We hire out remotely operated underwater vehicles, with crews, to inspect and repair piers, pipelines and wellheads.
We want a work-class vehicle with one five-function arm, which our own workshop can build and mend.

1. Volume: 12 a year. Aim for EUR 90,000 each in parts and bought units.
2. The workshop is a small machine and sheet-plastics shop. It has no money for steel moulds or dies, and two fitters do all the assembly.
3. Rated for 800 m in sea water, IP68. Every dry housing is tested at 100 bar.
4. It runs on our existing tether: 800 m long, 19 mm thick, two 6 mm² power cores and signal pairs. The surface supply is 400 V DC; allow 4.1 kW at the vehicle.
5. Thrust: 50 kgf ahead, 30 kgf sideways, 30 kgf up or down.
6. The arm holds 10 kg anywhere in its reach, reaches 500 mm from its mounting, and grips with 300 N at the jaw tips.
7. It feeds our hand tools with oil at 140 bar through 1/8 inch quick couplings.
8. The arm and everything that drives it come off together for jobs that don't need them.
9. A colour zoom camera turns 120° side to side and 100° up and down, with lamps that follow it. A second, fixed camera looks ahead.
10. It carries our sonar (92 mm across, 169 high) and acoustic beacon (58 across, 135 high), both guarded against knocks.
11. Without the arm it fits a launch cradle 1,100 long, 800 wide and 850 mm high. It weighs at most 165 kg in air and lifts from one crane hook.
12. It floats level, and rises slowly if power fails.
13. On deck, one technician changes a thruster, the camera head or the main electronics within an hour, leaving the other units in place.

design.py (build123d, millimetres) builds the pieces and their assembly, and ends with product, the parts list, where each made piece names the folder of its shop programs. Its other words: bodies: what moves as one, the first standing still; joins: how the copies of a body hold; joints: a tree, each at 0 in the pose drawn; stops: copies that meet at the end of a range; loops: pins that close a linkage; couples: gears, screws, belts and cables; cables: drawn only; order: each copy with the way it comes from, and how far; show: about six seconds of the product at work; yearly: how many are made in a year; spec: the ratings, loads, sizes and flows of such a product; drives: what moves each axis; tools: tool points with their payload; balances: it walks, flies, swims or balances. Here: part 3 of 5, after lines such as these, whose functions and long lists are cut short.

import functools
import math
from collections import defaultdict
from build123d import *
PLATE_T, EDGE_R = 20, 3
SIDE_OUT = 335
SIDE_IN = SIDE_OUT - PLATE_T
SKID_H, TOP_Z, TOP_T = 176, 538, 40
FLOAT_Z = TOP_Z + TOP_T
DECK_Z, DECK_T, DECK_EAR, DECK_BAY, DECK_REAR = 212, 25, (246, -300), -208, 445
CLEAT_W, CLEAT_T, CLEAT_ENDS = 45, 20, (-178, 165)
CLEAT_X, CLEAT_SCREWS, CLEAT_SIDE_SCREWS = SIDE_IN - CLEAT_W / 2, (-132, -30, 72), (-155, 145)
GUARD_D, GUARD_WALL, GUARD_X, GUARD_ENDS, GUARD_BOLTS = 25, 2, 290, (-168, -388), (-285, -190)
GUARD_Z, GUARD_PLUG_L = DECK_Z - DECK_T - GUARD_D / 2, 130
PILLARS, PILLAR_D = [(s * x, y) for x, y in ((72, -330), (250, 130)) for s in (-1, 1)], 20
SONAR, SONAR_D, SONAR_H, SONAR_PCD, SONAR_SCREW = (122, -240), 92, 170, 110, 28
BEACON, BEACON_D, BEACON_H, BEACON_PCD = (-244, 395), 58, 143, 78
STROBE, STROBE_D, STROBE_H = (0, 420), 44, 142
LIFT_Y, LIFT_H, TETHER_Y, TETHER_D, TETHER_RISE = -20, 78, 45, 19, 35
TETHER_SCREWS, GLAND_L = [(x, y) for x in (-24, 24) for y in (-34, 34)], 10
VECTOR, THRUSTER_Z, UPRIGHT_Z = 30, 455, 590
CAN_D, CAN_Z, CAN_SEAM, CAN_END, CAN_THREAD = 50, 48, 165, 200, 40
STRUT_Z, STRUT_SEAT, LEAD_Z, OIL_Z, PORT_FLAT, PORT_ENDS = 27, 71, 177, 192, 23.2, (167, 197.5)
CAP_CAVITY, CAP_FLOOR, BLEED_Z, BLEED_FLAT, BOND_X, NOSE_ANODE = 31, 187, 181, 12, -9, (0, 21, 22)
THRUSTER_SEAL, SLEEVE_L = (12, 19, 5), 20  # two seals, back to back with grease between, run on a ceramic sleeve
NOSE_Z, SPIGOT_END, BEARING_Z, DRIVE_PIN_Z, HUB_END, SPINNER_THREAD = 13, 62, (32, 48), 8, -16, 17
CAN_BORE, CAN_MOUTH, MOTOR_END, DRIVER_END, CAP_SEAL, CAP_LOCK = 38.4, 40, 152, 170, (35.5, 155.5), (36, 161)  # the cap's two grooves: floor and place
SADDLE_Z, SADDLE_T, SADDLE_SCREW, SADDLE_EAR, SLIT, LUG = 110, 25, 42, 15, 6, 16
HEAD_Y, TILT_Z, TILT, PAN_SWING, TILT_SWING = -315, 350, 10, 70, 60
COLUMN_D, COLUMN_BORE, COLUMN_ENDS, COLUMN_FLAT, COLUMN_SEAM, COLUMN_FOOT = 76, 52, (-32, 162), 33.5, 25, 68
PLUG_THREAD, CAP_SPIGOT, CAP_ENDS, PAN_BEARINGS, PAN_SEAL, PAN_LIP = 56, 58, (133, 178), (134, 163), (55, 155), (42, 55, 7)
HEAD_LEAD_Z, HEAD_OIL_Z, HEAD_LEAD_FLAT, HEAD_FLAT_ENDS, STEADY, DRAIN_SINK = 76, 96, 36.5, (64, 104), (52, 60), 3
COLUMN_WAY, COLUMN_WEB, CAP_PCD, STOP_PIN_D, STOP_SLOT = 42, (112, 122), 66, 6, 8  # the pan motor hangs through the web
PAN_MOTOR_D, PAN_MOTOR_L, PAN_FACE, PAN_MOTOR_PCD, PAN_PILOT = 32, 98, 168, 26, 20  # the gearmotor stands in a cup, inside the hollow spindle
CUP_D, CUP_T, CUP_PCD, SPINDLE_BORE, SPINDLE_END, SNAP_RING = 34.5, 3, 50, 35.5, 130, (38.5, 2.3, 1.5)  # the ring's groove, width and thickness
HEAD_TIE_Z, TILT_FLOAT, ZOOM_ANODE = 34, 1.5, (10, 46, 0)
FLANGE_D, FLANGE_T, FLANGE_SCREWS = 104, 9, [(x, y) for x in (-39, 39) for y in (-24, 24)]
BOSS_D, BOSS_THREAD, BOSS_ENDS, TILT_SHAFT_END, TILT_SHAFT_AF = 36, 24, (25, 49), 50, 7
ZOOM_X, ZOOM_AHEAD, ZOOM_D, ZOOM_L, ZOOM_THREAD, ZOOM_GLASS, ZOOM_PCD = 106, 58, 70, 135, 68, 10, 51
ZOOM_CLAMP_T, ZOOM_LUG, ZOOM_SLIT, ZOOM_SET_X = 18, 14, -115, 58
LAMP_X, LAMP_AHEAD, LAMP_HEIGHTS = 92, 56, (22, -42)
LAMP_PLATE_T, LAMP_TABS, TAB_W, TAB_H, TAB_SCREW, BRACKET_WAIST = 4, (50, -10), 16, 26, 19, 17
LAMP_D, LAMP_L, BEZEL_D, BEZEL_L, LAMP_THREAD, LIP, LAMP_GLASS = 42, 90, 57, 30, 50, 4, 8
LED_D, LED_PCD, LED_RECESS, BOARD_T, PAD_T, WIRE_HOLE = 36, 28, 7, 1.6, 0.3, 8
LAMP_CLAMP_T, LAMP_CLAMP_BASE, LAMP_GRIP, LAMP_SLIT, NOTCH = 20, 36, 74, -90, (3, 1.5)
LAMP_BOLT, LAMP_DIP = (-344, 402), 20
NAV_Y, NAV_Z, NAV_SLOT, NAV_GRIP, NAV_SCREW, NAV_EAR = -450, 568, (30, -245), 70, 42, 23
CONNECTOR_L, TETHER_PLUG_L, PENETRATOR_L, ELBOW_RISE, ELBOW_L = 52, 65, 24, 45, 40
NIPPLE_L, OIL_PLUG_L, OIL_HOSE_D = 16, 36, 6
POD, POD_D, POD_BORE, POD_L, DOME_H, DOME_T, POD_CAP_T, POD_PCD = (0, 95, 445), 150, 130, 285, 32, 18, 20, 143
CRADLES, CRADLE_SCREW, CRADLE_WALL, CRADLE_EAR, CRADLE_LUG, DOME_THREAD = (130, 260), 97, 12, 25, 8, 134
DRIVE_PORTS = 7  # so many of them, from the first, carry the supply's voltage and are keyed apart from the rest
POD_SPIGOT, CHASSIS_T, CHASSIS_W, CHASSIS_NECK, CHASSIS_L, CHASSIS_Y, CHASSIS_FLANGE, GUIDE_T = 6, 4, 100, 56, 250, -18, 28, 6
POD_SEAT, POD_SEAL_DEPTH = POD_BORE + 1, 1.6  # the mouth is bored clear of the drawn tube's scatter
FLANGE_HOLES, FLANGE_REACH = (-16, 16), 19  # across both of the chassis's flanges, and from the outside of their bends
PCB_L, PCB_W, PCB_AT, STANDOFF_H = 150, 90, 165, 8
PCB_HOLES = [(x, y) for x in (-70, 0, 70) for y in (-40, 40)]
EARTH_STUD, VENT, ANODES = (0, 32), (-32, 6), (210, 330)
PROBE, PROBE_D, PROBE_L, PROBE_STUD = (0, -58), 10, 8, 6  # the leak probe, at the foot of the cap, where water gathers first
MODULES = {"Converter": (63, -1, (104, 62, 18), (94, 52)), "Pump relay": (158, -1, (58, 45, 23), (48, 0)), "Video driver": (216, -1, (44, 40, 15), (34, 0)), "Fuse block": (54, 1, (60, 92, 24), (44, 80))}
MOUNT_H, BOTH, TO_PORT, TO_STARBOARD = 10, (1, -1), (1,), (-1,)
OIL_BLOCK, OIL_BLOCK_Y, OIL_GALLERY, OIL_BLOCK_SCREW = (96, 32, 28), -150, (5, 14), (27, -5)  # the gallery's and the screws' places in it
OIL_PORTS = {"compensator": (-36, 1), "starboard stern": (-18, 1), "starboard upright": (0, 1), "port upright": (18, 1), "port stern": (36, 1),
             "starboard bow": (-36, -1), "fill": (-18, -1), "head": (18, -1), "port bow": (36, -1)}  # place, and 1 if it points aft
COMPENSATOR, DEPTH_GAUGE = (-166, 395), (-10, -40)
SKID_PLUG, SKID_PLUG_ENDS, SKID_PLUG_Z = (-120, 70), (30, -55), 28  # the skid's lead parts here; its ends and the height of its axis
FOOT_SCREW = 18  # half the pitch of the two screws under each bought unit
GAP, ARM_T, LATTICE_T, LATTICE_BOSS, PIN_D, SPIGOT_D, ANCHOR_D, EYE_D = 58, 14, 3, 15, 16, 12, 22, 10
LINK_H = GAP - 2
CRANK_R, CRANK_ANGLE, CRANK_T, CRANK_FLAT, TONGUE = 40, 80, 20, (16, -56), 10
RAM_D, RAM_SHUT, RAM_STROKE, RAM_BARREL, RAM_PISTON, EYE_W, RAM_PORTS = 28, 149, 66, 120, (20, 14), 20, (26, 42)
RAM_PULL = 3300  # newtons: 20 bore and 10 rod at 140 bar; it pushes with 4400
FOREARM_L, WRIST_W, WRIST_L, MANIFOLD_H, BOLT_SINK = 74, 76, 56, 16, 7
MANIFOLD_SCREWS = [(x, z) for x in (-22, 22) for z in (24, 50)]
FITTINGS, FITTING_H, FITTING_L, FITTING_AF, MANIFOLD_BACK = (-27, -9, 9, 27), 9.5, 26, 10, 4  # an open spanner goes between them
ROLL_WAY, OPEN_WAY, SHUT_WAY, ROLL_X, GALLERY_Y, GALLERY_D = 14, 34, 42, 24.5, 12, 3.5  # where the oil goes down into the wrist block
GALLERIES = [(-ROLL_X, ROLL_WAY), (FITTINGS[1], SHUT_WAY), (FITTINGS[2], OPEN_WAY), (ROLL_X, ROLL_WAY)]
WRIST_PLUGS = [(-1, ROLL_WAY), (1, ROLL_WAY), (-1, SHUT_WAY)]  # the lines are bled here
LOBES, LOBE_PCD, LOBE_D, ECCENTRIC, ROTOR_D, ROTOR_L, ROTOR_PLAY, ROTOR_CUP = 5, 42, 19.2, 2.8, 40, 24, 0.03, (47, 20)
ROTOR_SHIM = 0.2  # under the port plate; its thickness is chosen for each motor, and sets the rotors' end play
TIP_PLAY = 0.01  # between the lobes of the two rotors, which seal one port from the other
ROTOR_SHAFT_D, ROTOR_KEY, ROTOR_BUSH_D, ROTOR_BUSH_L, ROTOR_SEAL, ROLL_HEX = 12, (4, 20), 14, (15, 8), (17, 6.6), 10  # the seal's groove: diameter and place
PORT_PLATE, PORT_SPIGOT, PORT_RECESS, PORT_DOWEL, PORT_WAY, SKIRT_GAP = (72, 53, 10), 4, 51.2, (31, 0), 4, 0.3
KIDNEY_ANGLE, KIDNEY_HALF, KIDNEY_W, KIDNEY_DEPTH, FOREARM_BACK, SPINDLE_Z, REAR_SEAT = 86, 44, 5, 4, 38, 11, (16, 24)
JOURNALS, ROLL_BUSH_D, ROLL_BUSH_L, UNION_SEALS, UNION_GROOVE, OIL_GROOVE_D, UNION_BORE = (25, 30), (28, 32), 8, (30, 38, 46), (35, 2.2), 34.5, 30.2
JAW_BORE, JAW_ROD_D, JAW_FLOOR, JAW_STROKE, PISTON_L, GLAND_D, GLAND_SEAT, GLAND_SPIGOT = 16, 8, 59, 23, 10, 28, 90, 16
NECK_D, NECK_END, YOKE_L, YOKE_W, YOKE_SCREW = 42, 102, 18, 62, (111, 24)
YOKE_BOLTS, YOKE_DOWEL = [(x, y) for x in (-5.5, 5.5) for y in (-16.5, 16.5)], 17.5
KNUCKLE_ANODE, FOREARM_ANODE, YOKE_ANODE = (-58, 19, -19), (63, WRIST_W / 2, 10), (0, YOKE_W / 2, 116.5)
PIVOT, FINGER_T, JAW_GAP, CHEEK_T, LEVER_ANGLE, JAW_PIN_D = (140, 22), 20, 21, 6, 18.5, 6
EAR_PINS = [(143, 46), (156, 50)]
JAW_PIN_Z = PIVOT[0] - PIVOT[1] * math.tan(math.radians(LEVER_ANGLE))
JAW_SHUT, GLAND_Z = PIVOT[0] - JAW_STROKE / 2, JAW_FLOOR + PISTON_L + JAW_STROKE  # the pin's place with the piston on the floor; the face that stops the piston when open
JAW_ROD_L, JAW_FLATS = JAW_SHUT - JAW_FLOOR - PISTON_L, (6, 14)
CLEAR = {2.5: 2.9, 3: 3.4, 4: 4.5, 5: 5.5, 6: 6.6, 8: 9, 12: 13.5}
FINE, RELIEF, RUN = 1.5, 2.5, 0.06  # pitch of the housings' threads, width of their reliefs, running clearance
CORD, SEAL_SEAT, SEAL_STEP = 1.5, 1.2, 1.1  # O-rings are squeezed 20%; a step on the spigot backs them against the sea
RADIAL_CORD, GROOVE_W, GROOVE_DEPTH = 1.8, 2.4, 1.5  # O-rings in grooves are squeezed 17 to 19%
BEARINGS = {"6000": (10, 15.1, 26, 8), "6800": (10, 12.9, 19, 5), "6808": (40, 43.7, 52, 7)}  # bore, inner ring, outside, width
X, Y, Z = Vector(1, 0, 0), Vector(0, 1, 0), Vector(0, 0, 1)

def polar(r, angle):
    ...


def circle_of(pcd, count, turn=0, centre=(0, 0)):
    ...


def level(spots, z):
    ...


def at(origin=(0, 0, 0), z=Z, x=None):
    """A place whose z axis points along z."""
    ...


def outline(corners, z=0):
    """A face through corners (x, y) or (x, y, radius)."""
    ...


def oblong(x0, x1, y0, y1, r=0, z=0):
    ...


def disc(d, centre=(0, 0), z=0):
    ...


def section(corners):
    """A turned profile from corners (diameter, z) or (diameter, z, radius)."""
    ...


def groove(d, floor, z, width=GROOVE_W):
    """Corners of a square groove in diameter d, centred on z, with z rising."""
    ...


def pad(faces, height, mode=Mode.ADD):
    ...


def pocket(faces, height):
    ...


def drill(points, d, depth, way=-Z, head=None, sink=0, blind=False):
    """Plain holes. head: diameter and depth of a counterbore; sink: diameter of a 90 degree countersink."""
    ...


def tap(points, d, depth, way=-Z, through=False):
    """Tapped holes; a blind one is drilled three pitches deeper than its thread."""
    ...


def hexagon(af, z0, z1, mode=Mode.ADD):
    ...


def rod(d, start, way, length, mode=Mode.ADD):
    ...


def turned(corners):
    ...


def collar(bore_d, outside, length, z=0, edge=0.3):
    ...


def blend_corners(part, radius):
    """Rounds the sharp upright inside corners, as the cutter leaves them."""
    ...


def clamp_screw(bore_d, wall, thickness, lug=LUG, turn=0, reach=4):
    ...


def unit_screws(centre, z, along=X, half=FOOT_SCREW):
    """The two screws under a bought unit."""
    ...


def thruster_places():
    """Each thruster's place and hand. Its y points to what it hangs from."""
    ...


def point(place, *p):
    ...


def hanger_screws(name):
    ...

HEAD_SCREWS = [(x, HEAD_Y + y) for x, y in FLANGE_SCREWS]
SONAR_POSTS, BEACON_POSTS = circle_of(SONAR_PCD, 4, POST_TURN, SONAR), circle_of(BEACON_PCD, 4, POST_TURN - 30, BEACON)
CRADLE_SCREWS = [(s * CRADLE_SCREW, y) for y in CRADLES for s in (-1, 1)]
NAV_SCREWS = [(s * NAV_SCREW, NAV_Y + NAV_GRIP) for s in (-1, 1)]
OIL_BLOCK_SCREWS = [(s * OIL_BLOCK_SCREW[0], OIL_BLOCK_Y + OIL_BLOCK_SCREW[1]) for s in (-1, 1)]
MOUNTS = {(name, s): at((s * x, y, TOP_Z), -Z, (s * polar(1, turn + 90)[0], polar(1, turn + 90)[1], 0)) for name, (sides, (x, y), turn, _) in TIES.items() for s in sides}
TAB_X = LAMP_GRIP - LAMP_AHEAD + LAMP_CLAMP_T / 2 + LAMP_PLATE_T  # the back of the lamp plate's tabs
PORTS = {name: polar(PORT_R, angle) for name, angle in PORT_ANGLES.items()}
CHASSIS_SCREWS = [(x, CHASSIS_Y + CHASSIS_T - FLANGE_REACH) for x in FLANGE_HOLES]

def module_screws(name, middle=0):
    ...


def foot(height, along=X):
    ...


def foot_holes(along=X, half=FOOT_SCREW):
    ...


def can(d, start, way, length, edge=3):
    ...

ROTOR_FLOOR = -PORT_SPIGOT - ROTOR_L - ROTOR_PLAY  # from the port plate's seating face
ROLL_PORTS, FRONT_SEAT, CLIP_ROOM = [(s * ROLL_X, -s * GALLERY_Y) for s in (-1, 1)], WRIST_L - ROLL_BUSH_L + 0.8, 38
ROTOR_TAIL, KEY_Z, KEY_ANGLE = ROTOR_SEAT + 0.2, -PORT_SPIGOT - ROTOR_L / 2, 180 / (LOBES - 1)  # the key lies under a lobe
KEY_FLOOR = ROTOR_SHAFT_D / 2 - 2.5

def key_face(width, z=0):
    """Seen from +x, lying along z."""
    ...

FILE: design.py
def make_rotor_key():
    with BuildPart() as part:
        extrude(key_face(ROTOR_KEY[0], KEY_FLOOR), ROTOR_KEY[0], dir=X)
    return part.part


def make_outer_rotor():
    root = LOBE_PCD - LOBE_D + 4 * ECCENTRIC + 0.2
    with BuildPart() as part:
        pad(disc(ROTOR_D), ROTOR_L)
        pocket(disc(root).cut(*(disc(LOBE_D, p) for p in circle_of(LOBE_PCD, LOBES))).faces(), ROTOR_L)
    return part.part


def make_inner_rotor():
    """Its flanks are what the outer rotor's lobes leave as the two roll together."""
    def flank(angle):
        lobe, pitch_point = Vector(*polar(LOBE_PCD / 2, angle)) - Vector(*polar(ECCENTRIC, LOBES * angle)), Vector(*polar((LOBES - 1) * ECCENTRIC, LOBES * angle))
        return lobe + (pitch_point - lobe).normalized() * (LOBE_D / 2 + TIP_PLAY)

    with BuildPart() as part:
        pad(Face(Wire([Edge.make_spline([flank(3 * k) for k in range(120)], periodic=True)])), ROTOR_L)
        pocket([disc(ROTOR_SHAFT_D), oblong(0, KEY_FLOOR + ROTOR_KEY[0] + 0.3, -ROTOR_KEY[0] / 2, ROTOR_KEY[0] / 2).moved(Rot(0, 0, KEY_ANGLE))], ROTOR_L)
    return part.part


CLIP_Z, SOCKET_L = REAR_SEAT[0] - 1.6, 10  # the face of the circlip, behind the rear bush's flange and a shim


def make_roll_spindle():
    """Its neck is the barrel of the jaws' cylinder. One groove of the union feeds the piston's floor, the other its rod side.
    The journal is plain, with a cone at its rear end and its two cross holes countersunk, so that it slides through the seals without cutting them."""
    (rear, front), cone, neck = (d - RUN for d in JOURNALS), REAR_SEAT[1] + 0.5, WRIST_L + 1.1
    with BuildPart() as part:
        revolve(section([(0, SPINDLE_Z), (rear - 1, SPINDLE_Z), (rear, SPINDLE_Z + 0.5), *groove(rear, 23.9, CLIP_Z - 0.65, 1.3), (rear, cone), (27, cone), (front, cone + 3.5),
                         (front, neck), (NECK_D - 2, neck), (NECK_D, neck + 1), (NECK_D, NECK_END - 0.3), (NECK_D - 0.6, NECK_END),
                         (GLAND_D + 0.8, NECK_END), (GLAND_D, NECK_END - 1.2), (GLAND_D, GLAND_SEAT), (JAW_BORE + 1, GLAND_SEAT), (JAW_BORE, GLAND_SEAT - 1.2), (JAW_BORE, JAW_FLOOR), (0, JAW_FLOOR)]), Axis.Z)
        drill([(0, 0, SPINDLE_Z)], ROLL_HEX, SOCKET_L + 3, Z, blind=True)
        hexagon(ROLL_HEX + RUN, SPINDLE_Z, SPINDLE_Z + SOCKET_L, Mode.SUBTRACT)
        for y, mouth, z in ((-4, JAW_FLOOR, OPEN_WAY), (11.5, GLAND_SEAT, SHUT_WAY)):
            s = math.copysign(1, y)
            drill([(0, y, mouth)], 4, mouth - z, blind=True)
            drill([(0, s * front / 2, z)], 2.5, front / 2 - abs(y), Y * -s, sink=3.5, blind=True)
        tap(level(YOKE_BOLTS, NECK_END), 4, 10)
        drill([(0, YOKE_DOWEL, NECK_END)], 4, 7, blind=True)
    return part.part


def make_yoke():
    """The gland, pressed into it, centres it on the spindle; a dowel takes the roll's torque."""
    front = NECK_END + YOKE_L
    with BuildPart() as part:
        pad(oblong(-JAW_GAP / 2, JAW_GAP / 2, -YOKE_W / 2, YOKE_W / 2, z=NECK_END), YOKE_L)
        drill([(0, 0, front)], GLAND_SPIGOT, YOKE_L)
        drill(level(YOKE_BOLTS, front), CLEAR[4], YOKE_L, head=(7.5, 6))
        drill([(0, YOKE_DOWEL, NECK_END)], 4, 7, Z, blind=True)
        tap([(JAW_GAP / 2, s * YOKE_SCREW[1], YOKE_SCREW[0]) for s in (-1, 1)], 5, JAW_GAP, -X, through=True)
        tap([YOKE_ANODE], 4, 7, -Y)
    return part.part


GLAND_SEAL_Z = (GLAND_Z + NECK_END) / 2


def make_jaw_gland():
    fit, spigot, end = GLAND_D - RUN, GLAND_SPIGOT + 0.04, NECK_END + 6
    return turned([(JAW_ROD_D, GLAND_Z), (fit - 1, GLAND_Z), (fit, GLAND_Z + 0.5), *groove(fit, GLAND_D - 2 * GROOVE_DEPTH, GLAND_SEAL_Z), (fit, NECK_END), (spigot, NECK_END), (spigot, end - 0.5), (spigot - 1, end),
                   (JAW_ROD_D + 1, end), (JAW_ROD_D, end - 0.5), *reversed(groove(JAW_ROD_D, JAW_ROD_D + 2 * GROOVE_DEPTH, GLAND_SEAL_Z))])


def make_jaw_piston():  # its thread is sealed with anaerobic sealant
    fit = JAW_BORE - RUN
    with BuildPart() as part:
        revolve(section([(0, 0), (fit - 1, 0), (fit, 0.5), *groove(fit, JAW_BORE - 2 * GROOVE_DEPTH, PISTON_L / 2), (fit, PISTON_L - 0.5), (fit - 1, PISTON_L), (0, PISTON_L)]), Axis.Z)
        tap([(0, 0, PISTON_L)], 6, PISTON_L, through=True)
        drill(level(circle_of(10.6, 2), 0), 2.5, 2, Z, blind=True)  # for a pin spanner
    return part.part


def make_jaw_rod():
    """The origin is on the cross pin; the flats lie between the fingers' forks."""
    d, shoulder, tip, (thick, back) = JAW_ROD_D - RUN, -JAW_ROD_L, 0.5 - JAW_ROD_L - PISTON_L, JAW_FLATS
    with BuildPart() as part:
        revolve(section([(0, tip), (4.8, tip), (6, tip + 0.6), *groove(6, 4.6, shoulder - 1, 2)[:3], (d - 0.8, shoulder), (d, shoulder + 1), (d, -9), (11.5, -5), (11.5, 4.5), (8.5, 6), (0, 6)]), Axis.Z)
        pocket([oblong(thick / 2, 8, -8, 8, z=-back), oblong(-8, -thick / 2, -8, 8, z=-back)], back + 6)
        drill([(thick / 2, 0, 0)], JAW_PIN_D, thick, -X)
    return part.part


SLEEVES = [(PIVOT[0], s * PIVOT[1]) for s in (-1, 1)] + EAR_PINS
CHEEK_SCREWS = SLEEVES + [(YOKE_SCREW[0], s * YOKE_SCREW[1]) for s in (-1, 1)]


def make_cheek():
    """x runs along the forearm."""
    with BuildPart() as part:
        pad(outline([(NECK_END, -YOKE_W / 2, 4), (PIVOT[0] + 9, -YOKE_W / 2, 8), (PIVOT[0] + 9, 6, 8), (164, 22, 8), (164, 58, 7), (142, 56, 12), (NECK_END, YOKE_W / 2, 4)]), CHEEK_T)
        pocket(oblong(JAW_PIN_Z - 5, JAW_PIN_Z + 7, -12, 12, 4), CHEEK_T)
        drill([(x, y, CHEEK_T) for x, y in CHEEK_SCREWS], CLEAR[5], CHEEK_T)
    return part.part


def make_finger():
    """The origin is on its pivot. The forked lever, at one side, rides on the rod's cross pin."""
    half, lever, slot = FINGER_T / 2, Rot(0, 0, -90 - LEVER_ANGLE), JAW_PIN_D / 2 + RUN
    with BuildPart() as part:
        pad([disc(18, z=-half), outline([(0, 0), (0, -8), (14, -16, 1), (20, -15.5), (25, -13, 3.2), (30, -14.5), (35, -11.5, 3.2), (40, -13), (50, -8.5, 5), (60, -12.4), (63, -11, 1), (53, -1, 16), (34, 2, 30), (4, 2)], -half)], FINGER_T)
        pad(outline([(0, -8.8), (28, -8.8, 4), (28, 8.8, 4), (0, 8.8)], 3.2).moved(lever), half - 3.2)
        pocket(oblong(18.5, 35, -slot, slot, JAW_PIN_D / 2, z=3.2).moved(lever), half)
        blend_corners(part, 3.2)
        drill([(0, 0, half)], EYE_D, FINGER_T)
    return part.part


def make_jaw_sleeve():
    with BuildPart() as part:
        add(collar(0, 8 - RUN, JAW_GAP, -JAW_GAP / 2))
        tap([(0, 0, JAW_GAP / 2)], 5, JAW_GAP, through=True)
    return part.part


# ================================================================ Bought units and standard parts
def make_sonar():
    with BuildPart() as part:
        revolve(section([(0, 0), (SONAR_D - 10, 0), (SONAR_D - 10, 110), (SONAR_D, 116), (SONAR_D, SONAR_H - 1, 5), (0, SONAR_H - 1)]), Axis.Z)
        rod(14, (0, 0, 0), -Z, GLAND_L)  # its lead is moulded on here
        foot_holes(half=SONAR_SCREW)
    return part.part


def make_beacon():
    with BuildPart() as part:
        revolve(section([(0, 0), (BEACON_D, 0), (BEACON_D, BEACON_H - 8, 4), (0, BEACON_H - 8)]), Axis.Z)
        foot_holes()
    return part.part


def make_strobe():
    with BuildPart() as part:
        revolve(section([(0, 0), (STROBE_D, 0), (STROBE_D, STROBE_H, 5), (24, STROBE_H), (24, STROBE_H + 8, 3), (0, STROBE_H + 8)]), Axis.Z)
        tap([(0, 0, 0)], 6, 16, Z)
    return part.part


TETHER_ROOT, TETHER_WAY, TETHER_NECK = Vector(0, 0, 92), Vector(0, *polar(1, TETHER_RISE)), 62


def make_tether_termination():
    with BuildPart() as part:
        can(52, (0, 0, 0), Z, 108, 10)
        can(30, TETHER_ROOT, TETHER_WAY, TETHER_NECK, 4)
        pad(oblong(-33, 33, -43, 43, 9), 12)
        rod(20, (0, 0, 0), -Z, GLAND_L)  # its lead is moulded on here
        tap(level(TETHER_SCREWS, 0), 8, 12, Z, through=True)
    return part.part


def make_eye_bolt():
    with BuildPart() as part:
        revolve(section([(0, -20.5), (12, -20.5), (12, 0), (30, 0), (26, 9), (0, 9)]), Axis.Z)
        add(Solid.make_torus(21, 6, Plane((0, 0, 26), z_dir=X)))
    return part.part


def make_compensator():
    with BuildPart() as part:
        foot(22, Y)
        can(60, (-62, 0, 45), X, 260)
        rod(66, (-16, 0, 45), X, 32)
        rod(20, (-62, 0, 45), -X, 32)
        rod(12, (-45, -28, 45), -Y, 14)  # the level sensor's lead is moulded on here
        foot_holes(Y)
    return part.part


def make_depth_gauge():
    with BuildPart() as part:
        can(50, (0, 0, 0), Z, 42)
        pad(oblong(-38, 26, 20, 40, 3), 62)
        rod(10, (-20, 30, 62), Z, 8)
        foot_holes()
    return part.part


def make_skid_plug():  # drawn mated; the half on the foot stays with the vehicle
    (rear, front), z, joint = SKID_PLUG_ENDS, SKID_PLUG_Z, -28
    with BuildPart() as part:
        foot(22, Y)
        can(22, (0, joint, z), Y, rear - joint, 2)
        rod(24, (0, joint + 1, z), -Y, 19)
        can(16, (0, front, z), Y, 12, 2)
        foot_holes(Y)
    return part.part


def make_connector():
    with BuildPart() as part:
        revolve(section([(0, -10), (12, -10), (12, 0), (15, 0), (15, 8), (19, 8, 1), (19, 36, 2), (14, 37), (10, CONNECTOR_L), (0, CONNECTOR_L)]), Axis.Z)
        hexagon(17, 0, 6)
    return part.part


def make_tether_connector():
    with BuildPart() as part:
        revolve(section([(0, -16), (20, -16), (20, 0), (23, 0), (23, 10), (28, 10, 1), (28, 44, 2), (21, 45), (15, TETHER_PLUG_L), (0, TETHER_PLUG_L)]), Axis.Z)
        hexagon(27, 0, 8)
    return part.part


ELBOW_ROOT, ELBOW_WAY = Vector(0, 0, 14), Vector(0, *polar(1, 90 - ELBOW_RISE))


def make_elbow_connector():
    with BuildPart() as part:
        revolve(section([(0, -10), (12, -10), (12, 0), (15, 0), (15, 20, 4), (0, 20)]), Axis.Z)
        hexagon(17, 0, 6)
        can(19, ELBOW_ROOT + ELBOW_WAY * 2, ELBOW_WAY, ELBOW_L - 2)
    return part.part


def make_penetrator():
    with BuildPart() as part:
        hexagon(17, 0, 5)
        pocket(disc(15.2), SEAL_SEAT)  # the groove of its O-ring
        revolve(section([(0, -7.5), (10, -7.5), (10, 0), (11, 0), (11, 5), (14, 5), (14, 12), (11, PENETRATOR_L), (0, PENETRATOR_L)]), Axis.Z)
        drill([(0, 0, PENETRATOR_L)], 6.4, PENETRATOR_L + 8)  # the cores' way; the resin round them isn't drawn
    return part.part


def make_oil_nipple():  # the hose goes in under the nut
    with BuildPart() as part:
        revolve(section([(0, -5), (4.2, -5), (5, -4.5), (5, 0), (8, 0), (8, 6), (9, 6), (9, NIPPLE_L - 1), (8, NIPPLE_L), (0, NIPPLE_L)]), Axis.Z)
        hexagon(8, 0.5, 5)
        drill([(0, 0, NIPPLE_L)], 2.5, NIPPLE_L + 5)
    return part.part


def make_oil_coupling():  # drawn mated and open
    with BuildPart() as part:
        revolve(section([(0, -6), (4.2, -6), (5, -5.5), (5, 0), (9, 0), (9, 9), (11, 9), (11, 21), (7, 21), (7, 26), (9, 26), (9, OIL_PLUG_L - 1), (8, OIL_PLUG_L), (0, OIL_PLUG_L)]), Axis.Z)
        hexagon(9, 0.5, 6)
        drill([(0, 0, OIL_PLUG_L)], 2.5, OIL_PLUG_L + 6)
    return part.part


def make_fill_coupling():  # the socket alone, shut; the filling pump plugs in here
    with BuildPart() as part:
        revolve(section([(0, -6), (4.2, -6), (5, -5.5), (5, 0), (9, 0), (9, 9), (11, 9), (11, 21), (5, 21), (5, 13), (0, 13)]), Axis.Z)
        hexagon(9, 0.5, 6)
    return part.part


def make_tie_mount():  # the tie goes through its slot, along x
    with BuildPart() as part:
        revolve(section([(0, -6), (4.2, -6), (5, -5.5), (5, 0), (12, 0), (12, MOUNT_H - 1), (10, MOUNT_H), (0, MOUNT_H)]), Axis.Z)
        pocket(oblong(-7, 7, -2.5, 2.5, z=MOUNT_H - 5), 3)
    return part.part


def make_earth_lug():
    with BuildPart() as part:
        pad([disc(8), oblong(-9, 0, -2, 2)], 0.8)
        rod(4, (-13, 0, 2), X, 6)
        pocket(disc(4.3), 0.8)
    return part.part


def make_vent_plug():
    with BuildPart() as part:
        revolve(section([(0, -10), (7, -10), (8, -9.5), (8, 0), (14, 0), (14, 5), (13, 5.5), (0, 5.5)]), Axis.Z)
        hexagon(5, 1.5, 5.5, Mode.SUBTRACT)
    return part.part


def make_leak_probe():
    return turned([(0, -PROBE_STUD), (3.2, -PROBE_STUD), (4, 0.4 - PROBE_STUD), (4, 0), (PROBE_D, 0), (PROBE_D, PROBE_L, 1), (0, PROBE_L)])


def make_anode():
    return turned([(0, -9), (5, -9), (6, -8.5), (6, 0), (20, 0), (18, 30, 3), (0, 30)])


def make_button_anode():
    return turned([(0, -5.5), (3.2, -5.5), (4, -5.1), (4, 0), (16, 0), (15, 10, 2), (0, 10)])


def make_thermal_pad():
    with BuildPart() as part:
        pad(disc(LED_D), PAD_T)
        pocket([disc(WIRE_HOLE), *(disc(3, p) for p in circle_of(LED_PCD, 2))], PAD_T)
    return part.part


HEADS = {"ISO4762": {2.5: (4.5, 2.5, 2), 3: (5.5, 3, 2.5), 4: (7, 4, 3), 5: (8.5, 5, 4), 6: (10, 6, 5), 8: (13, 8, 6), 12: (18, 12, 10)},
         "ISO7380": {3: (5.7, 1.65, 2), 4: (7.6, 2.2, 2.5), 5: (9.5, 2.75, 3), 6: (10.5, 3.3, 4), 8: (14, 4.4, 5)},
         "ISO10642": {3: (6.72, 0, 2), 4: (8.96, 0, 2.5), 5: (11.2, 0, 3), 6: (13.44, 0, 4)},
         "ISO4026": {4: (4, 0, 2), 6: (6, 0, 3)}, "ISO4017": {6: (10, 4, 0), 8: (13, 5.3, 0)}}  # head's diameter, height and key


def screw(standard, d, length):
    head, high, key = HEADS[standard][d]
    tip = [(0, -length), (0.8 * d, -length), (d, 0.1 * d - length)]
    top = {"ISO4762": [(d, 0), (head, 0), (head, 0.9 * high), (0.9 * head, high)], "ISO7380": [(d, 0), (head, 0), (head, 0.15 * high), (0.8 * head, 0.65 * high), (0.5 * head, high)],
           "ISO10642": [(d, (d - head) / 2), (head, 0)]}.get(standard, [(d, 0)])
    with BuildPart() as part:
        revolve(section([*tip, *top, (0, top[-1][1])]), Axis.Z)
        hexagon(key, high - 0.4 * d, high, Mode.SUBTRACT) if key else hexagon(head, 0, high)
    return part.part


def washer_screw(d, length):
    head, high, key = HEADS["ISO4762"][d]
    rim = min(3 * d, 19)
    with BuildPart() as part:
        revolve(section([(0, -length), (0.8 * d, -length), (d, 0.1 * d - length), (d, 0), (rim, 0), (rim, 1.6), (head, 1.6), (head, high + 1), (head - 1, high + 1.6), (0, high + 1.6)]), Axis.Z)
        hexagon(key, high - 1, high + 1.6, Mode.SUBTRACT)
    return part.part


def lock_nut(d, af, height):
    with BuildPart() as part:
        hexagon(af, 0, 0.74 * height)
        rod(0.92 * af, (0, 0, 0), Z, height)
        drill([(0, 0, height)], d, height)
    return part.part


def washer(bore_d, outside, thickness):
    return turned([(bore_d, 0), (outside, 0), (outside, thickness), (bore_d, thickness)])


def inner_ring(bore_d, outside, width):
    return turned([(bore_d, 0), (outside, 0), *groove(outside, outside - 1.4, width / 2, 1.26), (outside, width), (bore_d, width)])


def outer_ring(bore_d, outside, width, edge=0.3):  # the balls are drawn as a rib that runs in the inner ring's race
    return turned([(bore_d, 0), (outside - 2 * edge, 0), (outside, edge), (outside, width - edge), (outside - 2 * edge, width), (bore_d, width), *reversed(groove(bore_d, bore_d - 1.4, width / 2, 1.2))])


def dowel(d, length):
    return turned([(0, 0), (0.8 * d, 0), (d, 0.1 * d), (d, length - 0.1 * d), (0.8 * d, length), (0, length)])


def circlip(floor, width, thickness=1.2):
    """As it sits in its groove."""
    r = floor / 2
    with BuildPart() as part:
        pad([disc(floor + 1.5 * width, (0, -width / 4)), oblong(-5, 5, 0, r + 4, 2)], thickness)
        pocket([disc(floor), oblong(-0.75, 0.75, 0, floor), *(disc(2, (s * 2.9, r + 1.8)) for s in (-1, 1))], thickness)
    return part.part


def make_pan_circlip():  # narrow enough to bear on the inner ring alone
    floor, width, thickness = SNAP_RING
    with BuildPart() as part:
        pad(disc(floor + 2 * width), thickness)
        pocket([disc(floor), oblong(-2, 2, 0, floor)], thickness)
    return part.part


def flanged_bush(bore_d, outside, flange):
    return turned([(bore_d + 0.6, 1), (flange, 1), (flange, 0), (outside + 0.06, 0), (outside + 0.06, 1.5 - ROLL_BUSH_L), (outside - 0.6, 1 - ROLL_BUSH_L), (bore_d, 1 - ROLL_BUSH_L), (bore_d, 0.7)])


def o_ring(bore_d, cord=CORD):
    with BuildPart() as part:
        Torus((bore_d + cord) / 2, cord / 2)
    return part.part


def window(d, thickness):
    return turned([(0, 0), (d, 0), (d, -thickness), (0, -thickness)])


# ================================================================ Where each copy sits, and the order in which it goes in
# Screws in metal and the housings' threads go in with medium threadlocker; screws in plastics run in two diameters or more.
places, bodies, joins, order = defaultdict(list), {"frame": []}, [], []
joints, loops, couples, stops, drives, cables = [], [], [], [], [], []
HERE = Location()


def xyz(v):
    return [c + 0.0 for c in Vector(v)]


def heading(place, v):
    return point(place, *Vector(v)) - place.position


class Unit:
    """What is built aside on one bench, in its own frame; the pieces belong to its body unless they say otherwise."""

    def __init__(self, name, frame=HERE, body="frame"):
        self.name, self.frame, self.body, self.steps = name, frame, body, []

    def copy(self, piece, place=HERE, body=None):
        places[piece].append(self.frame * place)
        name = f"{piece}-{len(places[piece])}"
        bodies.setdefault(body or self.body, []).append(name)
        return name

    def step(self, names, way=Z, travel=60, **words):
        self.steps.append({"put": names, **({"from": xyz(heading(self.frame, way)), "travel": travel} if self.steps else {}), **words})
        return names

    def put(self, piece, place=HERE, way=Z, travel=60, body=None, **words):
        return self.step([self.copy(piece, place, body)], way, travel, **words)[0]

    def each(self, piece, spots, way=Z, travel=None, body=None):
        """Copies whose z axes point along way, which is also where they come from."""
        travel = travel or (int(piece.rpartition("x")[2]) + 3 if "screw" in piece or "bolt" in piece else 30)
        return self.step([self.copy(piece, at(p, way), body) for p in spots], way, travel)

    def screw(self, piece, place):
        return self.each(piece, [place.position], heading(place, Z))[0]

    def take(self, other, way=Z, travel=60):
        order.append({"group": other.name, "steps": other.steps})
        self.step(["@" + other.name], way, travel)

    def bearing(self, size, place, way, travel, inner_body, outer_body=None):
        return self.step([self.copy(f"Bearing {size} inner", place, inner_body), self.copy(f"Bearing {size} outer", place, outer_body)], way, travel)

    def hinge(self, name, on, at_, axis, span=None, kind="hinge"):
        joints.append({"name": name, "type": kind, "on": on, "moves": name, "at": xyz(point(self.frame, *at_)), "axis": xyz(heading(self.frame, axis)), **({"range": span} if span else {})})


def up(z):
    return Pos(0, 0, z)


# Bearings' inner rings sit j5, and seals are oversize as sold: both are drawn at their nominal size, with the press named
def join(a, b, how="press"):
    joins.append([a, b, how])


def entries(unit, lead, oil):
    """A lead's penetrator and an oil hose's nipple, each sealed on a flat. Gives their tips."""
    unit.put("Lead O-ring", lead * up(SEAL_SEAT / 2), heading(lead, Z), 5)
    unit.put("Penetrator", lead, heading(lead, Z), 12)
    unit.put("Oil nipple", oil, heading(oil, Z), 8)
    return unit.frame * lead * up(PENETRATOR_L), unit.frame * oil * up(NIPPLE_L)


def earth(unit, stud, lug, screw_, travel):
    """The washer's teeth bite into a spot that is masked from the anodising."""
    unit.put("Lock washer", stud, -Z, travel)
    unit.put(lug, stud * up(0.5), -Z, travel + 3)
    unit.each(screw_, [point(stud, 0, 0, 1.3)], -Z, travel + 6)
    return unit.frame * stud


def pinch(unit, lug):
    """The washer and screw that draw a plastic clamp shut."""
    unit.put("Washer M5", lug, heading(lug, Z), 10)
    unit.screw("Cap screw M5x30", lug * up(1))


def thruster(name, frame, hand):
    spin, upright = f"{name} propeller", "upright" in name
    shaft = Unit(f"{name} shaft", frame, spin)
    axle = shaft.put("Propeller shaft")
    rings = [shaft.bearing("6000", up(z), Z * way, travel, spin, "frame") for z, way, travel in zip(BEARING_Z, (-1, 1), (72, 14))]
    join(shaft.put("Seal sleeve", up(BEARING_Z[0] - SLEEVE_L), -Z, 70), axle, "glue")  # retaining compound, which also seals under it
    unit = Unit(f"{name} thruster", frame)
    nose = unit.put("Thruster nose")
    for z in (THRUSTER_SEAL[2], 0):  # the inner lip holds the oil in, the outer one keeps the silt out
        join(unit.put("Thruster seal", up(NOSE_Z + z), -Z, 12), nose)
    unit.each("Button anode", [NOSE_ANODE], Y, 10)
    unit.take(shaft, Z, 95)
    for inner, outer in rings:
        join(inner, axle), join(outer, nose)
    turn = Rot(0, 0, 90 if upright else 90 - 55 * hand)
    casing = Unit(f"{name} can", frame)
    shell = casing.put("Thruster can", turn)
    casing.put("Can O-ring", up(CAN_Z + SEAL_SEAT / 2), -Z, 5)
    unit.take(casing, Z, 20)
    motor = unit.step([unit.copy("Thruster motor"), unit.copy("Thruster motor output", body=spin)], Z, 120)
    join(unit.put("Drive pin", at((-10, 0, DRIVE_PIN_Z), X), X, 25, spin), axle)
    unit.put("Right propeller" if hand > 0 else "Left propeller", HERE, -Z, 45, spin)
    unit.put("Spinner", HERE, -Z, 16, spin)
    unit.each("Set screw M4x8", [(12, 0, HUB_END - 5)], X, 14, spin)  # locks the spinner, whichever way the shaft turns
    unit.put("Nozzle", HERE, -Z, 90)
    for x, y in circle_of(2, 4, 45):
        unit.each("Nozzle strut", [(STRUT_SEAT * x, STRUT_SEAT * y, STRUT_Z)], Vector(x, y, 0), 66)
    seat = up(UPRIGHT_Z - TOP_Z if upright else SADDLE_Z)
    join(unit.put("Well bracket" if upright else "Saddle", seat, Z, 155), shell, "clamp")
    pinch(unit, seat * clamp_screw(CAN_D, 8, SADDLE_T))
    end = Unit(f"{name} cap", frame * turn)
    end.put("Thruster cap")
    end.put("Cap O-ring", up(CAP_SEAL[1]), -Z, 6)
    unit.lead, unit.oil = entries(end, at((PORT_FLAT, 0, LEAD_Z), X), at((PORT_FLAT, 0, OIL_Z), X))
    earth(end, at((BOND_X, 0, CAP_FLOOR), -Z, -X), "Bond lug", "Button screw M4x6", 38)  # the set screws and the bare thread carry the bond on to can and nose
    unit.take(end, Z, 25)
    for s in (-1, 1):
        unit.screw("Set screw M4x6", turn * at((0, s * (CAP_LOCK[0] / 2 + 6), CAP_LOCK[1]), Y * s))
    unit.screw("Sealing screw M5x8", turn * at((-PORT_FLAT, 0, BLEED_Z), -X))
    unit.hinge(spin, "frame", (0, 0, 0), Z)
    drives.append({"joint": spin, "by": motor, "rated": 1.45, "peak": 2.9, "speed": 17100})  # 480 W through 4:1; 17 kgf at 2850 rpm
    unit.motor = end.frame
    return unit


def eye(name, frame, body, inside="LED board", clamp=None, connector="Connector", turn=0):
    """A lamp or a camera: housing, window and bezel. The connector is screwed in before its wires are joined."""
    zoom = inside == "Zoom camera"
    kind, length, face, pcd = ("Zoom", ZOOM_L, -LIP - ZOOM_GLASS, ZOOM_PCD) if zoom else ("Lamp", LAMP_L, -LIP - LAMP_GLASS, LED_PCD)
    unit = Unit(name, frame, body)
    shell = unit.put(f"{kind} body")
    ledge = face - LED_RECESS
    seat = unit.put("Camera seat" if inside == "Navigation camera" else f"{kind} seat", up(ledge), Z, 18)
    join(seat, shell)
    if clamp and zoom:
        join(unit.put("Zoom clamp", clamp, -Z, 115), shell, "clamp")
        unit.screw("Cap screw M5x25", clamp * clamp_screw(ZOOM_D, 5, ZOOM_CLAMP_T, ZOOM_LUG, ZOOM_SLIT))
        unit.each("Button anode", [point(clamp, *ZOOM_ANODE)], -Z, 10)
    elif clamp:
        join(unit.put("Lamp clamp", clamp, -Z, 30), shell, "clamp")
        pinch(unit, clamp * clamp_screw(LAMP_D, 6, LAMP_CLAMP_T, turn=LAMP_SLIT))
    back = Rot(0, 0, turn) * at((0, 0, -length), -Z, -X)
    unit.put(connector, back, -Z, 14)
    if inside == "LED board":
        join(unit.put("Wire bush", up(ledge), Z, 18), seat)
        unit.put("Thermal pad", up(ledge), Z, 10)
        ledge += PAD_T
    unit.put(inside, up(ledge), Z, 100 if zoom else 40)
    unit.each("Cap screw M2.5x6", level(circle_of(pcd, 2), ledge + BOARD_T), Z, 16)
    unit.put("Zoom O-ring" if zoom else "Can O-ring", up(face - SEAL_SEAT / 2), Z, 5)
    unit.put(f"{kind} window", up(-LIP), Z, 10)
    unit.put(f"{kind} bezel", HERE, Z, 35)
    unit.shell, unit.back, unit.inside = shell, frame * back, ledge
    unit.lead = unit.back * (up(CONNECTOR_L) if connector == "Connector" else at(ELBOW_ROOT + ELBOW_WAY * ELBOW_L, ELBOW_WAY))
    return unit

def pan_and_tilt():
    frame = Pos(0, HEAD_Y, TILT_Z)
    tilted = frame * Rot(TILT, 0, 0)
    across = Rot(TILT, 0, 0) * at(z=X)
    unit = Unit("head", frame, "pan")
    column = unit.put("Column")
    tilt_motor = unit.step([unit.copy("Tilt motor"), unit.copy("Tilt motor output", across, "tilt")], -Z, 105)
    join(tilt_motor[0], column, "glue")  # low-strength retaining compound on the steady ring, in its bored seat; warmed, it lets go
    axle = unit.put("Tilt shaft", across, X, 105, "tilt")
    for s, filler in ((-1, "Tilt spacer"), (1, "Tilt spring")):  # the spring takes up the scatter of the flats, so the bosses close on their O-rings without loading the balls
        join(unit.bearing("6800", at((s * BOSS_ENDS[0], 0, 0), X * s), X * s, 45, "tilt")[0], axle)
        unit.put("Boss O-ring", at((s * (COLUMN_FLAT - SEAL_SEAT / 2), 0, 0), X), X * s, 36)
        boss = Unit(f"boss {s + 1}", frame * at(z=X * s), "pan")
        housing = boss.put("Tilt boss")
        boss.put(filler, up(BOSS_ENDS[0] + BEARINGS["6800"][3]), -Z, 8)
        join(boss.put("Shaft seal", up(BOSS_ENDS[1] - 7), Z, 10), housing)
        unit.take(boss, X * s, 45)
    unit.put("Plug O-ring", up(COLUMN_ENDS[0] + SEAL_SEAT / 2), -Z, 5)
    unit.put("Column plug", HERE, -Z, 15)
    unit.lead, unit.oil = entries(unit, at((0, HEAD_LEAD_FLAT, HEAD_LEAD_Z), Y), at((0, HEAD_LEAD_FLAT, HEAD_OIL_Z), Y))
    mount = at((0, COLUMN_D / 2, HEAD_TIE_Z), Y)
    unit.put("Tie mount", mount, Y, 14)
    unit.mount = frame * mount
    cup, face = Unit("pan drive", frame, "pan"), at((0, 0, PAN_FACE), -Z)
    cup.put("Motor cup")
    pan_motor = cup.step([cup.copy("Pan motor", face), cup.copy("Pan motor output", face, "frame")], -Z, 62)
    cup.each("Countersunk screw M3x8", level(circle_of(PAN_MOTOR_PCD, 4), PAN_FACE + CUP_T))
    unit.take(cup, Z, 96)
    unit.each("Cap screw M3x8", level(circle_of(CUP_PCD, 4, 45), COLUMN_WEB[1] + CUP_T), Z, 65)
    top = Unit("pan bearing", frame, "pan")
    cap = top.put("Pan cap")
    lower, upper = ([top.copy("Bearing 6808 inner", up(z), "frame"), top.copy("Bearing 6808 outer", up(z))] for z in PAN_BEARINGS)
    join(top.step(upper, Z, 20)[1], cap)
    join(top.put("Pan seal", up(CAP_ENDS[1] - PAN_LIP[2]), Z, 10), cap)
    pin = top.put("Stop pin", Pos(0, -CAP_PCD / 2, CAP_ENDS[1] - 8), Z, 12)
    join(pin, cap)
    spindle = top.put("Pan spindle", HERE, Z, 62, "frame")  # a tube, up through the cap's open foot, backs the upper bearing's inner ring
    join(upper[0], spindle)
    join(top.step(lower, -Z, 20)[0], spindle)  # pressed on by its inner ring, with the spindle's flange on the anvil
    top.put("Pan circlip", at((0, 0, PAN_BEARINGS[0]), -Z, -X), -Z, 8, "frame")
    top.put("Column O-ring", up(PAN_SEAL[1]), -Z, 28)
    unit.take(top, Z, 55)
    unit.each("Cap screw M4x20", level(circle_of(CAP_PCD, 4, 45), CAP_ENDS[1] - 4.5), Z, 38)
    unit.each("Sealing screw M5x8", [(0, 0, COLUMN_ENDS[0] - 6 + DRAIN_SINK)], -Z, 14)
    unit.zoom = eye("zoom camera", tilted * at((-ZOOM_X, -ZOOM_AHEAD, 0), -Y), "tilt", "Zoom camera", Rot(0, 0, -90) * up(-ZOOM_AHEAD - ZOOM_CLAMP_T / 2), "Elbow connector", -90)
    unit.take(unit.zoom, -X, 20)
    unit.step([unit.copy("Set screw M6x10", across * at((0, 14, -ZOOM_SET_X), Y), "tilt")], heading(across, Y), 14)
    unit.frame, unit.body, end = tilted, "tilt", X * (TILT_SHAFT_END + LAMP_PLATE_T)
    unit.put("Lamp plate", at((TILT_SHAFT_END, 0, 0), X), X, 10)
    unit.each("Wide washer M4", [end], X, 10)
    unit.each("Button screw M4x10", [end + X * 1.5], X)
    pair = Unit("head lamps", tilted * at((LAMP_X, TAB_X - LAMP_PLATE_T, 0), -Y), "tilt")
    bracket = pair.put("Lamp bracket")
    unit.lamps = [eye(f"{name} head lamp", tilted * at((LAMP_X, -LAMP_AHEAD, z), -Y), "tilt") for name, z in zip(("upper", "lower"), LAMP_HEIGHTS)]
    for lamp in unit.lamps:
        pair.take(lamp, Z, 90)
        join(bracket, lamp.shell, "clamp")
    pinch(pair, at((BRACKET_WAIST, sum(LAMP_HEIGHTS) / 2, LAMP_CLAMP_T / 2), X))
    unit.take(pair, X, 30)
    unit.each("Button screw M4x25", [(TILT_SHAFT_END + TAB_SCREW, TAB_X - LAMP_PLATE_T - LAMP_CLAMP_T, z) for z in LAMP_TABS], -Y)
    unit.frame = frame
    unit.hinge("pan", "frame", (0, 0, 0), Z, [-PAN_SWING, PAN_SWING])
    unit.hinge("tilt", "pan", (0, 0, 0), X, [-TILT_SWING - TILT, TILT_SWING - TILT])
    stops.extend({"joint": "pan", "at": s * PAN_SWING, "between": [pin, spindle]} for s in (-1, 1))
    drives.extend([{"joint": "pan", "by": pan_motor, "rated": 4.5, "peak": 6.5, "speed": 30}, {"joint": "tilt", "by": tilt_motor, "rated": 4, "peak": 7, "speed": 30}])
    return unit


def electronics():
    frame = at(POD, -Y)
    tray = at((0, CHASSIS_Y, -POD_SPIGOT), Y, -Z)
    sheet = Unit("chassis", frame * tray)
    chassis = sheet.put("Chassis")
    for standoff in sheet.step([sheet.copy("Standoff", Pos(PCB_AT + x, y, 0)) for x, y in PCB_HOLES], -Z, 14):
        join(standoff, chassis)
    inside = Unit("electronics", frame)
    inside.put("Pod cap")
    ports = level(PORTS.values(), POD_CAP_T)
    inside.each("Tether connector", [(0, 0, POD_CAP_T)], Z, 20)
    inside.each("Drive connector", ports[:DRIVE_PORTS], Z, 14)
    inside.each("Connector", ports[DRIVE_PORTS:], Z, 14)
    inside.each("Vent plug", [(*VENT, POD_CAP_T)], Z, 14)
    stud = earth(inside, at((*EARTH_STUD, -POD_SPIGOT), -Z, X), "Earth lug", "Button screw M4x8", 5)
    inside.each("Leak probe", [(*PROBE, -POD_SPIGOT)], -Z, PROBE_STUD + 4)
    inside.take(sheet, -Z, 10)
    inside.each("Cap screw M5x12", level(CHASSIS_SCREWS, -POD_SPIGOT - CHASSIS_T), -Z)
    inside.frame = sheet.frame
    for piece, (middle, side, *_) in MODULES.items():  # the chassis's flange and the converter go on with thermal paste
        inside.put(piece, at((middle, 0, CHASSIS_T * (side > 0)), Z * side), Z * side, 30)
        inside.each("Button screw M3x10", level(module_screws(piece, middle), CHASSIS_T * (side < 0)), Z * -side)
    board = Pos(PCB_AT, 0, CHASSIS_T + STANDOFF_H)
    inside.put("Control board", board, Z, 20)
    inside.each("Button screw M3x8", [point(board, x, y, BOARD_T) for x, y in PCB_HOLES])
    inside.frame, back = frame, -POD_SPIGOT - CHASSIS_L - GUIDE_T
    inside.put("Chassis guide", up(back), -Z, 10)
    inside.each("Button screw M5x10", [(x, CHASSIS_Y + FLANGE_REACH, back) for x in FLANGE_HOLES], -Z)
    unit = Unit("pod", frame)
    tube = unit.put("Pod tube")
    unit.put("Dome O-ring", up(SEAL_SEAT / 2 - POD_L), -Z, 5)
    unit.put("Pod dome", up(-POD_L), -Z, 18)
    unit.put("Pod O-ring", up(-POD_SEAL_DEPTH / 2), Z, 5)
    unit.take(inside, Z, 10 - back)
    unit.each("Cap screw M4x30", level(circle_of(POD_PCD, 6), POD_CAP_T))
    for angle in ANODES:
        unit.each("Anode", [(*polar(POD_D / 2, angle), POD_CAP_T / 2)], Vector(*polar(1, angle)), 14)
    for y in CRADLES:
        seat = up(POD[1] - y - PLATE_T / 2)
        join(unit.put("Cradle", seat, -Z, seat.position.Z + POD_L + DOME_H + 25), tube, "clamp")
        pinch(unit, seat * clamp_screw(POD_D, CRADLE_WALL, PLATE_T, reach=CRADLE_LUG))
    unit.tray, unit.earth = sheet.frame, stud
    return unit


def oil_manifold():
    """Each coupling shuts both ways as it parts, so one thruster comes off and the others stay full."""
    (length, width, height), (gallery_y, gallery_z) = OIL_BLOCK, OIL_GALLERY
    unit = Unit("oil manifold", Pos(0, OIL_BLOCK_Y, TOP_Z - height))
    unit.put("Oil manifold")
    for s in (-1, 1):
        unit.each("Sealing screw M5x8", [(s * length / 2, gallery_y, gallery_z)], X * s)
        unit.each("Oil coupling", [(x, s * width / 2, gallery_z) for name, (x, way) in OIL_PORTS.items() if way == s and name != "fill"], Y * s, 10)
    unit.each("Fill coupling", [(OIL_PORTS["fill"][0], -width / 2, gallery_z)], -Y, 10)
    mount = at((0, OIL_BLOCK_SCREW[1], 0), -Z)
    unit.put("Tie mount", mount, -Z, 14)
    unit.mount = unit.frame * mount
    unit.tips = {name: unit.frame * at((x, s * (width / 2 + OIL_PLUG_L), gallery_z), Y * s) for name, (x, s) in OIL_PORTS.items()}
    return unit


def upper_works():
    unit = Unit("upper works")
    unit.put("Top plate", up(TOP_Z))
    under = lambda spots: level(spots, TOP_Z)
    for piece, spots, screws in (("Float pillar", PILLARS, "Washer screw M6x55"), ("Sonar post", SONAR_POSTS, "Washer screw M5x50"), ("Beacon post", BEACON_POSTS, "Washer screw M5x50")):
        unit.each(piece, level(spots, FLOAT_Z), Z, 10)
        unit.each(screws, under(spots), -Z)
    for piece, spot in (("Sonar", SONAR), ("Beacon", BEACON), ("Strobe", STROBE)):
        unit.put(piece, Pos(*spot, FLOAT_Z), Z, SONAR_H + 5)
        unit.each("Washer screw M6x50", under([spot] if piece == "Strobe" else unit_screws(spot, 0, half=SONAR_SCREW if piece == "Sonar" else FOOT_SCREW)), -Z)
    unit.put("Tether termination", Pos(0, TETHER_Y, FLOAT_Z), Z, 20)
    unit.each("Washer screw M8x50", under([(x, TETHER_Y + y) for x, y in TETHER_SCREWS]), -Z)
    unit.put("Lift post", Pos(0, LIFT_Y, FLOAT_Z), Z, 10)
    unit.each("Washer M12", [(0, LIFT_Y, TOP_Z)], -Z, 10)
    unit.each("Cap screw M12x65", [(0, LIFT_Y, TOP_Z - 3)], -Z)
    unit.put("Eye bolt", Pos(0, LIFT_Y, FLOAT_Z + LIFT_H), Z, 25)
    unit.step([unit.copy("Tie mount", mount) for mount in MOUNTS.values()], -Z, 14)
    unit.oil = oil_manifold()
    unit.take(unit.oil, -Z, 20)
    unit.each("Washer screw M6x50", level(OIL_BLOCK_SCREWS, TOP_Z - OIL_BLOCK[2]), -Z)
    unit.pod = electronics()
    unit.take(unit.pod, -Z, 30)
    unit.each("Washer screw M6x50", level(CRADLE_SCREWS, TOP_Z - CRADLE_EAR), -Z)
    unit.thrusters = {name: thruster(name, *where) for name, where in thruster_places().items()}
    for name, one in unit.thrusters.items():
        unit.take(one, -Z, 110)
        size, ear = ("M6x50", SADDLE_T) if "upright" in name else ("M6x35", SADDLE_EAR)
        unit.each(f"Washer screw {size}", level(hanger_screws(name), TOP_Z - ear), -Z)
    unit.head = pan_and_tilt()
    unit.take(unit.head, -Z, 20)
    unit.each("Cap screw M6x30", level(HEAD_SCREWS, TOP_Z - FLANGE_T), -Z)  # threaded all along, so no plain shank enters the plastic
    unit.nav = eye("navigation camera", at((0, NAV_Y, NAV_Z), -Y), "frame", "Navigation camera")
    unit.nav.put("Nose clamp", up(-NAV_GRIP - LAMP_CLAMP_T / 2), -Z, 90)
    unit.nav.each("Set screw M6x12", [(0, LAMP_D / 2 + 12, -NAV_GRIP)], Y, 15)
    unit.take(unit.nav, Z, 45)
    unit.each("Washer screw M6x35", level(NAV_SCREWS, FLOAT_Z + NAV_EAR))
    return unit


def deck_works():
    unit, floor = Unit("deck"), DECK_Z - DECK_T
    unit.put("Deck", up(floor))
    for s in (-1, 1):
        unit.put("Deck cleat", Pos(s * CLEAT_X, 0, DECK_Z), Z, 10)
        unit.each("Countersunk screw M6x40", [(s * CLEAT_X, y, DECK_Z + CLEAT_T) for y in CLEAT_SCREWS])
    guard = Unit("guard", up(GUARD_Z))
    tube = guard.put("Guard tube")
    guard.steps.append({"put": [guard.copy("Guard sleeve")], "along": tube})
    join("Guard sleeve-1", tube, "glue")  # shrunk on, with its own adhesive lining
    guard.step([guard.copy("Guard plug", at((s * GUARD_X, GUARD_ENDS[0], 0), Y, Z)) for s in (-1, 1)], Y, GUARD_PLUG_L + 5)
    unit.take(guard, -Z, 20)
    bolts = [(s * GUARD_X, y) for s in (-1, 1) for y in GUARD_BOLTS]
    unit.each("Hexagon bolt M6x60", level(bolts, DECK_Z))
    unit.each("Lock nut M6", level(bolts, floor - GUARD_D), -Z, 14)
    for piece, spot, along in (("Compensator", COMPENSATOR, Y), ("Depth gauge", DEPTH_GAUGE, X), ("Skid plug", SKID_PLUG, Y)):
        unit.put(piece, Pos(*spot, DECK_Z), Z, 10)
        unit.each("Button screw M6x40", unit_screws(spot, floor, along), -Z)
    return unit


def side_place(s):
    return at((SIDE_IN if s > 0 else -SIDE_OUT, 0, 0), X)


def side_works(s):
    unit = Unit("port side" if s > 0 else "starboard side")
    unit.put("Side frame", side_place(s))
    aim = Pos(s * (SIDE_IN - LAMP_CLAMP_BASE), *LAMP_BOLT) * Rot(LAMP_DIP, 0, 0) * at((0, -LAMP_GRIP, 0), -Y)
    seat = up(-LAMP_GRIP) * Rot(0, 90 - 90 * s, 0) * Rot(0, 0, -90) * up(-LAMP_CLAMP_T / 2)
    unit.lamp = eye(unit.name + " lamp", aim, "frame", clamp=seat, connector="Elbow connector")
    unit.take(unit.lamp, X * -s, 20)
    unit.each("Plain washer M6", [(s * SIDE_OUT, *LAMP_BOLT)], X * s, 10)
    unit.each("Button screw M6x35", [(s * (SIDE_OUT + 1.6), *LAMP_BOLT)], X * s)
    return unit


def ram(unit, name, pivot, base, pin, axis, on, moved, turn):
    """A cylinder from base to pin, slid with its clevis onto the lever that lies in the unit. Gives the joint's range: the piston bottoms at both of its ends.
    turn: 1 if the joint, as it rises, carries the pin anticlockwise round the pivot."""
    base, pin = Vector(base), Vector(pin)
    way, length = (pin - base).normalized(), (pin - base).length
    barrel, piston, ends = f"{name} barrel", f"{name} rod", (RAM_SHUT, RAM_SHUT + RAM_STROKE)
    pair = unit.step([unit.copy("Ram barrel", at(base, axis, way), barrel), unit.copy("Ram rod", at(pin, axis, way), piston)], -way, 24)
    unit.put("Clevis screw", at(pin, axis, way), axis, 26, piston)
    unit.hinge(barrel, on, base, axis)
    unit.hinge(piston, barrel, pin, way, [round(end - length, 2) for end in ends], "slide")
    loops.append({"between": [piston, moved], "at": xyz(point(unit.frame, *pin)), "axis": xyz(heading(unit.frame, axis))})
    a, b = base - Vector(pivot), pin - Vector(pivot)
    corner = lambda third: math.acos((a.length ** 2 + b.length ** 2 - third ** 2) / (2 * a.length * b.length))
    span = sorted(math.trunc(10 * turn * math.copysign(1, a.cross(b).Z) * math.degrees(corner(end) - corner(length))) / 10 for end in ends)
    stops.extend({"joint": name, "at": end, "between": pair} for end in span)
    # Rated by the pull on the range's shortest lever, less a tenth for friction. The valve pack's counterbalance valves hold the load, not a brake
    torque = RAM_PULL * min(a.length * b.length * math.sin(corner(end)) / end for end in ends) / 1000
    drives.append({"joint": name, "by": pair, "rated": int(0.9 * torque), "peak": int(torque), "speed": 25, "brake": True})
    unit.barrel = unit.frame * at(base, axis, way)
    return span


def bushes(unit, link, lever, anode):
    """Polymer bushes keep the steel pins off the link's aluminium, and an anode guards it."""
    for s in (-1, 1):
        join(unit.each("Pivot bush", [(0, 0, s * LINK_H / 2)], Z * s, 20)[0], link)
    join(unit.put("Eye bush", Pos(*polar(*lever), -TONGUE / 2), Z, 40), link)
    unit.each("Button anode", [anode], Y, 10)


def roll_motor(unit, housing):
    """Oil in one kidney widens the cells between the rotors; the inner one turns the shaft, and the outer one idles in a needle cup."""
    centre, low, ratio = Pos(-ECCENTRIC, 0, 0), ROTOR_FLOOR + ROTOR_PLAY / 2, (LOBES - 1) / LOBES
    phase = 60 - KEY_ANGLE  # the shaft's hexagon lies as the spindle's socket does
    join(unit.put("Rear rotor bush", up(ROTOR_FLOOR - 0.3 - ROTOR_BUSH_L[0]), Z, 48), housing)
    join(unit.put("Needle cup", centre * up(ROTOR_FLOOR), Z, 32), housing)
    join(unit.put("Port dowel", Pos(*PORT_DOWEL, -6), Z, 10), housing)
    outer = unit.put("Outer rotor", centre * up(low) * Rot(0, 0, phase * ratio), Z, 32, "outer rotor")
    shaft, keyed = Unit("rotor shaft", unit.frame, "roll"), Rot(0, 0, KEY_ANGLE + phase)
    axle = shaft.put("Rotor shaft", keyed)
    shaft.put("Rotor key", keyed, heading(keyed, X), 8)
    inner = shaft.put("Inner rotor", up(low) * Rot(0, 0, phase), -Z, 42)
    unit.take(shaft, Z, 48)
    unit.put("Rotor shim", up(-ROTOR_SHIM), Z, 25)  # chosen after gauging the spigot's height, and the rotors' depth below the forearm's face
    unit.put("Rotor O-ring", centre * up(-SEAL_SEAT / 2), Z, 25)
    cover = Unit("port plate", unit.frame, "elbow")
    plate = cover.put("Port plate")
    cover.put("Rotor seal", up(ROTOR_SEAL[1]), Z, 0, in_place="opened")
    join(cover.put("Front rotor bush", up(0.3 - PORT_SPIGOT), -Z, 12), plate)
    for (x, y), s in zip(ROLL_PORTS, (-1, 1)):
        join(cover.each("Expander plug", [(s * (PORT_PLATE[0] / 2 - 4.2), y, PORT_WAY)], X * s, 8)[0], plate)
    unit.take(cover, Z, 28)
    unit.each("Port O-ring", level(ROLL_PORTS, PORT_PLATE[2] - SEAL_SEAT / 2), Z, 5)
    unit.hinge("outer rotor", "elbow", (-ECCENTRIC, 0, 0), Z)
    couples.append({"follows": "outer rotor", "drive": "roll", "ratio": ratio, "between": [outer, inner]})
    # 9.3 cm3 at 140 bar gives 21 N m; the rotors and their bushes take 4 to 5, the seals and the shaft's thrust 4 to 5
    drives.append({"joint": "roll", "by": [plate, axle], "rated": 11, "peak": 13, "speed": 270})


def wrist(frame):
    unit = Unit("wrist", frame, "elbow")
    block = unit.put("Wrist block")
    for z in UNION_SEALS:
        unit.put("Union seal", up(z), Z, 0, in_place="opened")
    join(unit.put("Rear roll bush", at((0, 0, REAR_SEAT[0]), -Z), -Z, 26), block)
    join(unit.put("Front roll bush", up(WRIST_L), Z, 10), block)
    unit.spindle = unit.put("Roll spindle", HERE, Z, 50, "roll")
    unit.put("Shim", up(CLIP_Z), -Z, 18, "roll")
    unit.put("Roll circlip", at((0, 0, CLIP_Z), -Z), -Z, 18, "roll")
    for s, z in WRIST_PLUGS:
        unit.each("Sealing screw M5x8", [(s * WRIST_W / 2, GALLERY_Y, z)], X * s)
    lid, middle = Unit("manifold", frame, "elbow"), LINK_H / 2 + FITTING_H
    lid.put("Manifold", at((0, LINK_H / 2, 0), Y))
    lid.each("Bonded seal", [(x, middle, MANIFOLD_BACK) for x in FITTINGS], -Z, 5)
    lid.each("Hose fitting", [(x, middle, MANIFOLD_BACK - 1) for x in FITTINGS], -Z, 10)
    lid.each("Port O-ring", [(x, LINK_H / 2 + SEAL_SEAT / 2, z) for x, z in GALLERIES], -Y, 5)
    unit.take(lid, Y, 10)
    unit.each("Countersunk screw M4x25", [(x, LINK_H / 2 + MANIFOLD_H, z) for x, z in MANIFOLD_SCREWS], Y)
    unit.hinge("roll", "elbow", (0, 0, 0), Z)
    return unit
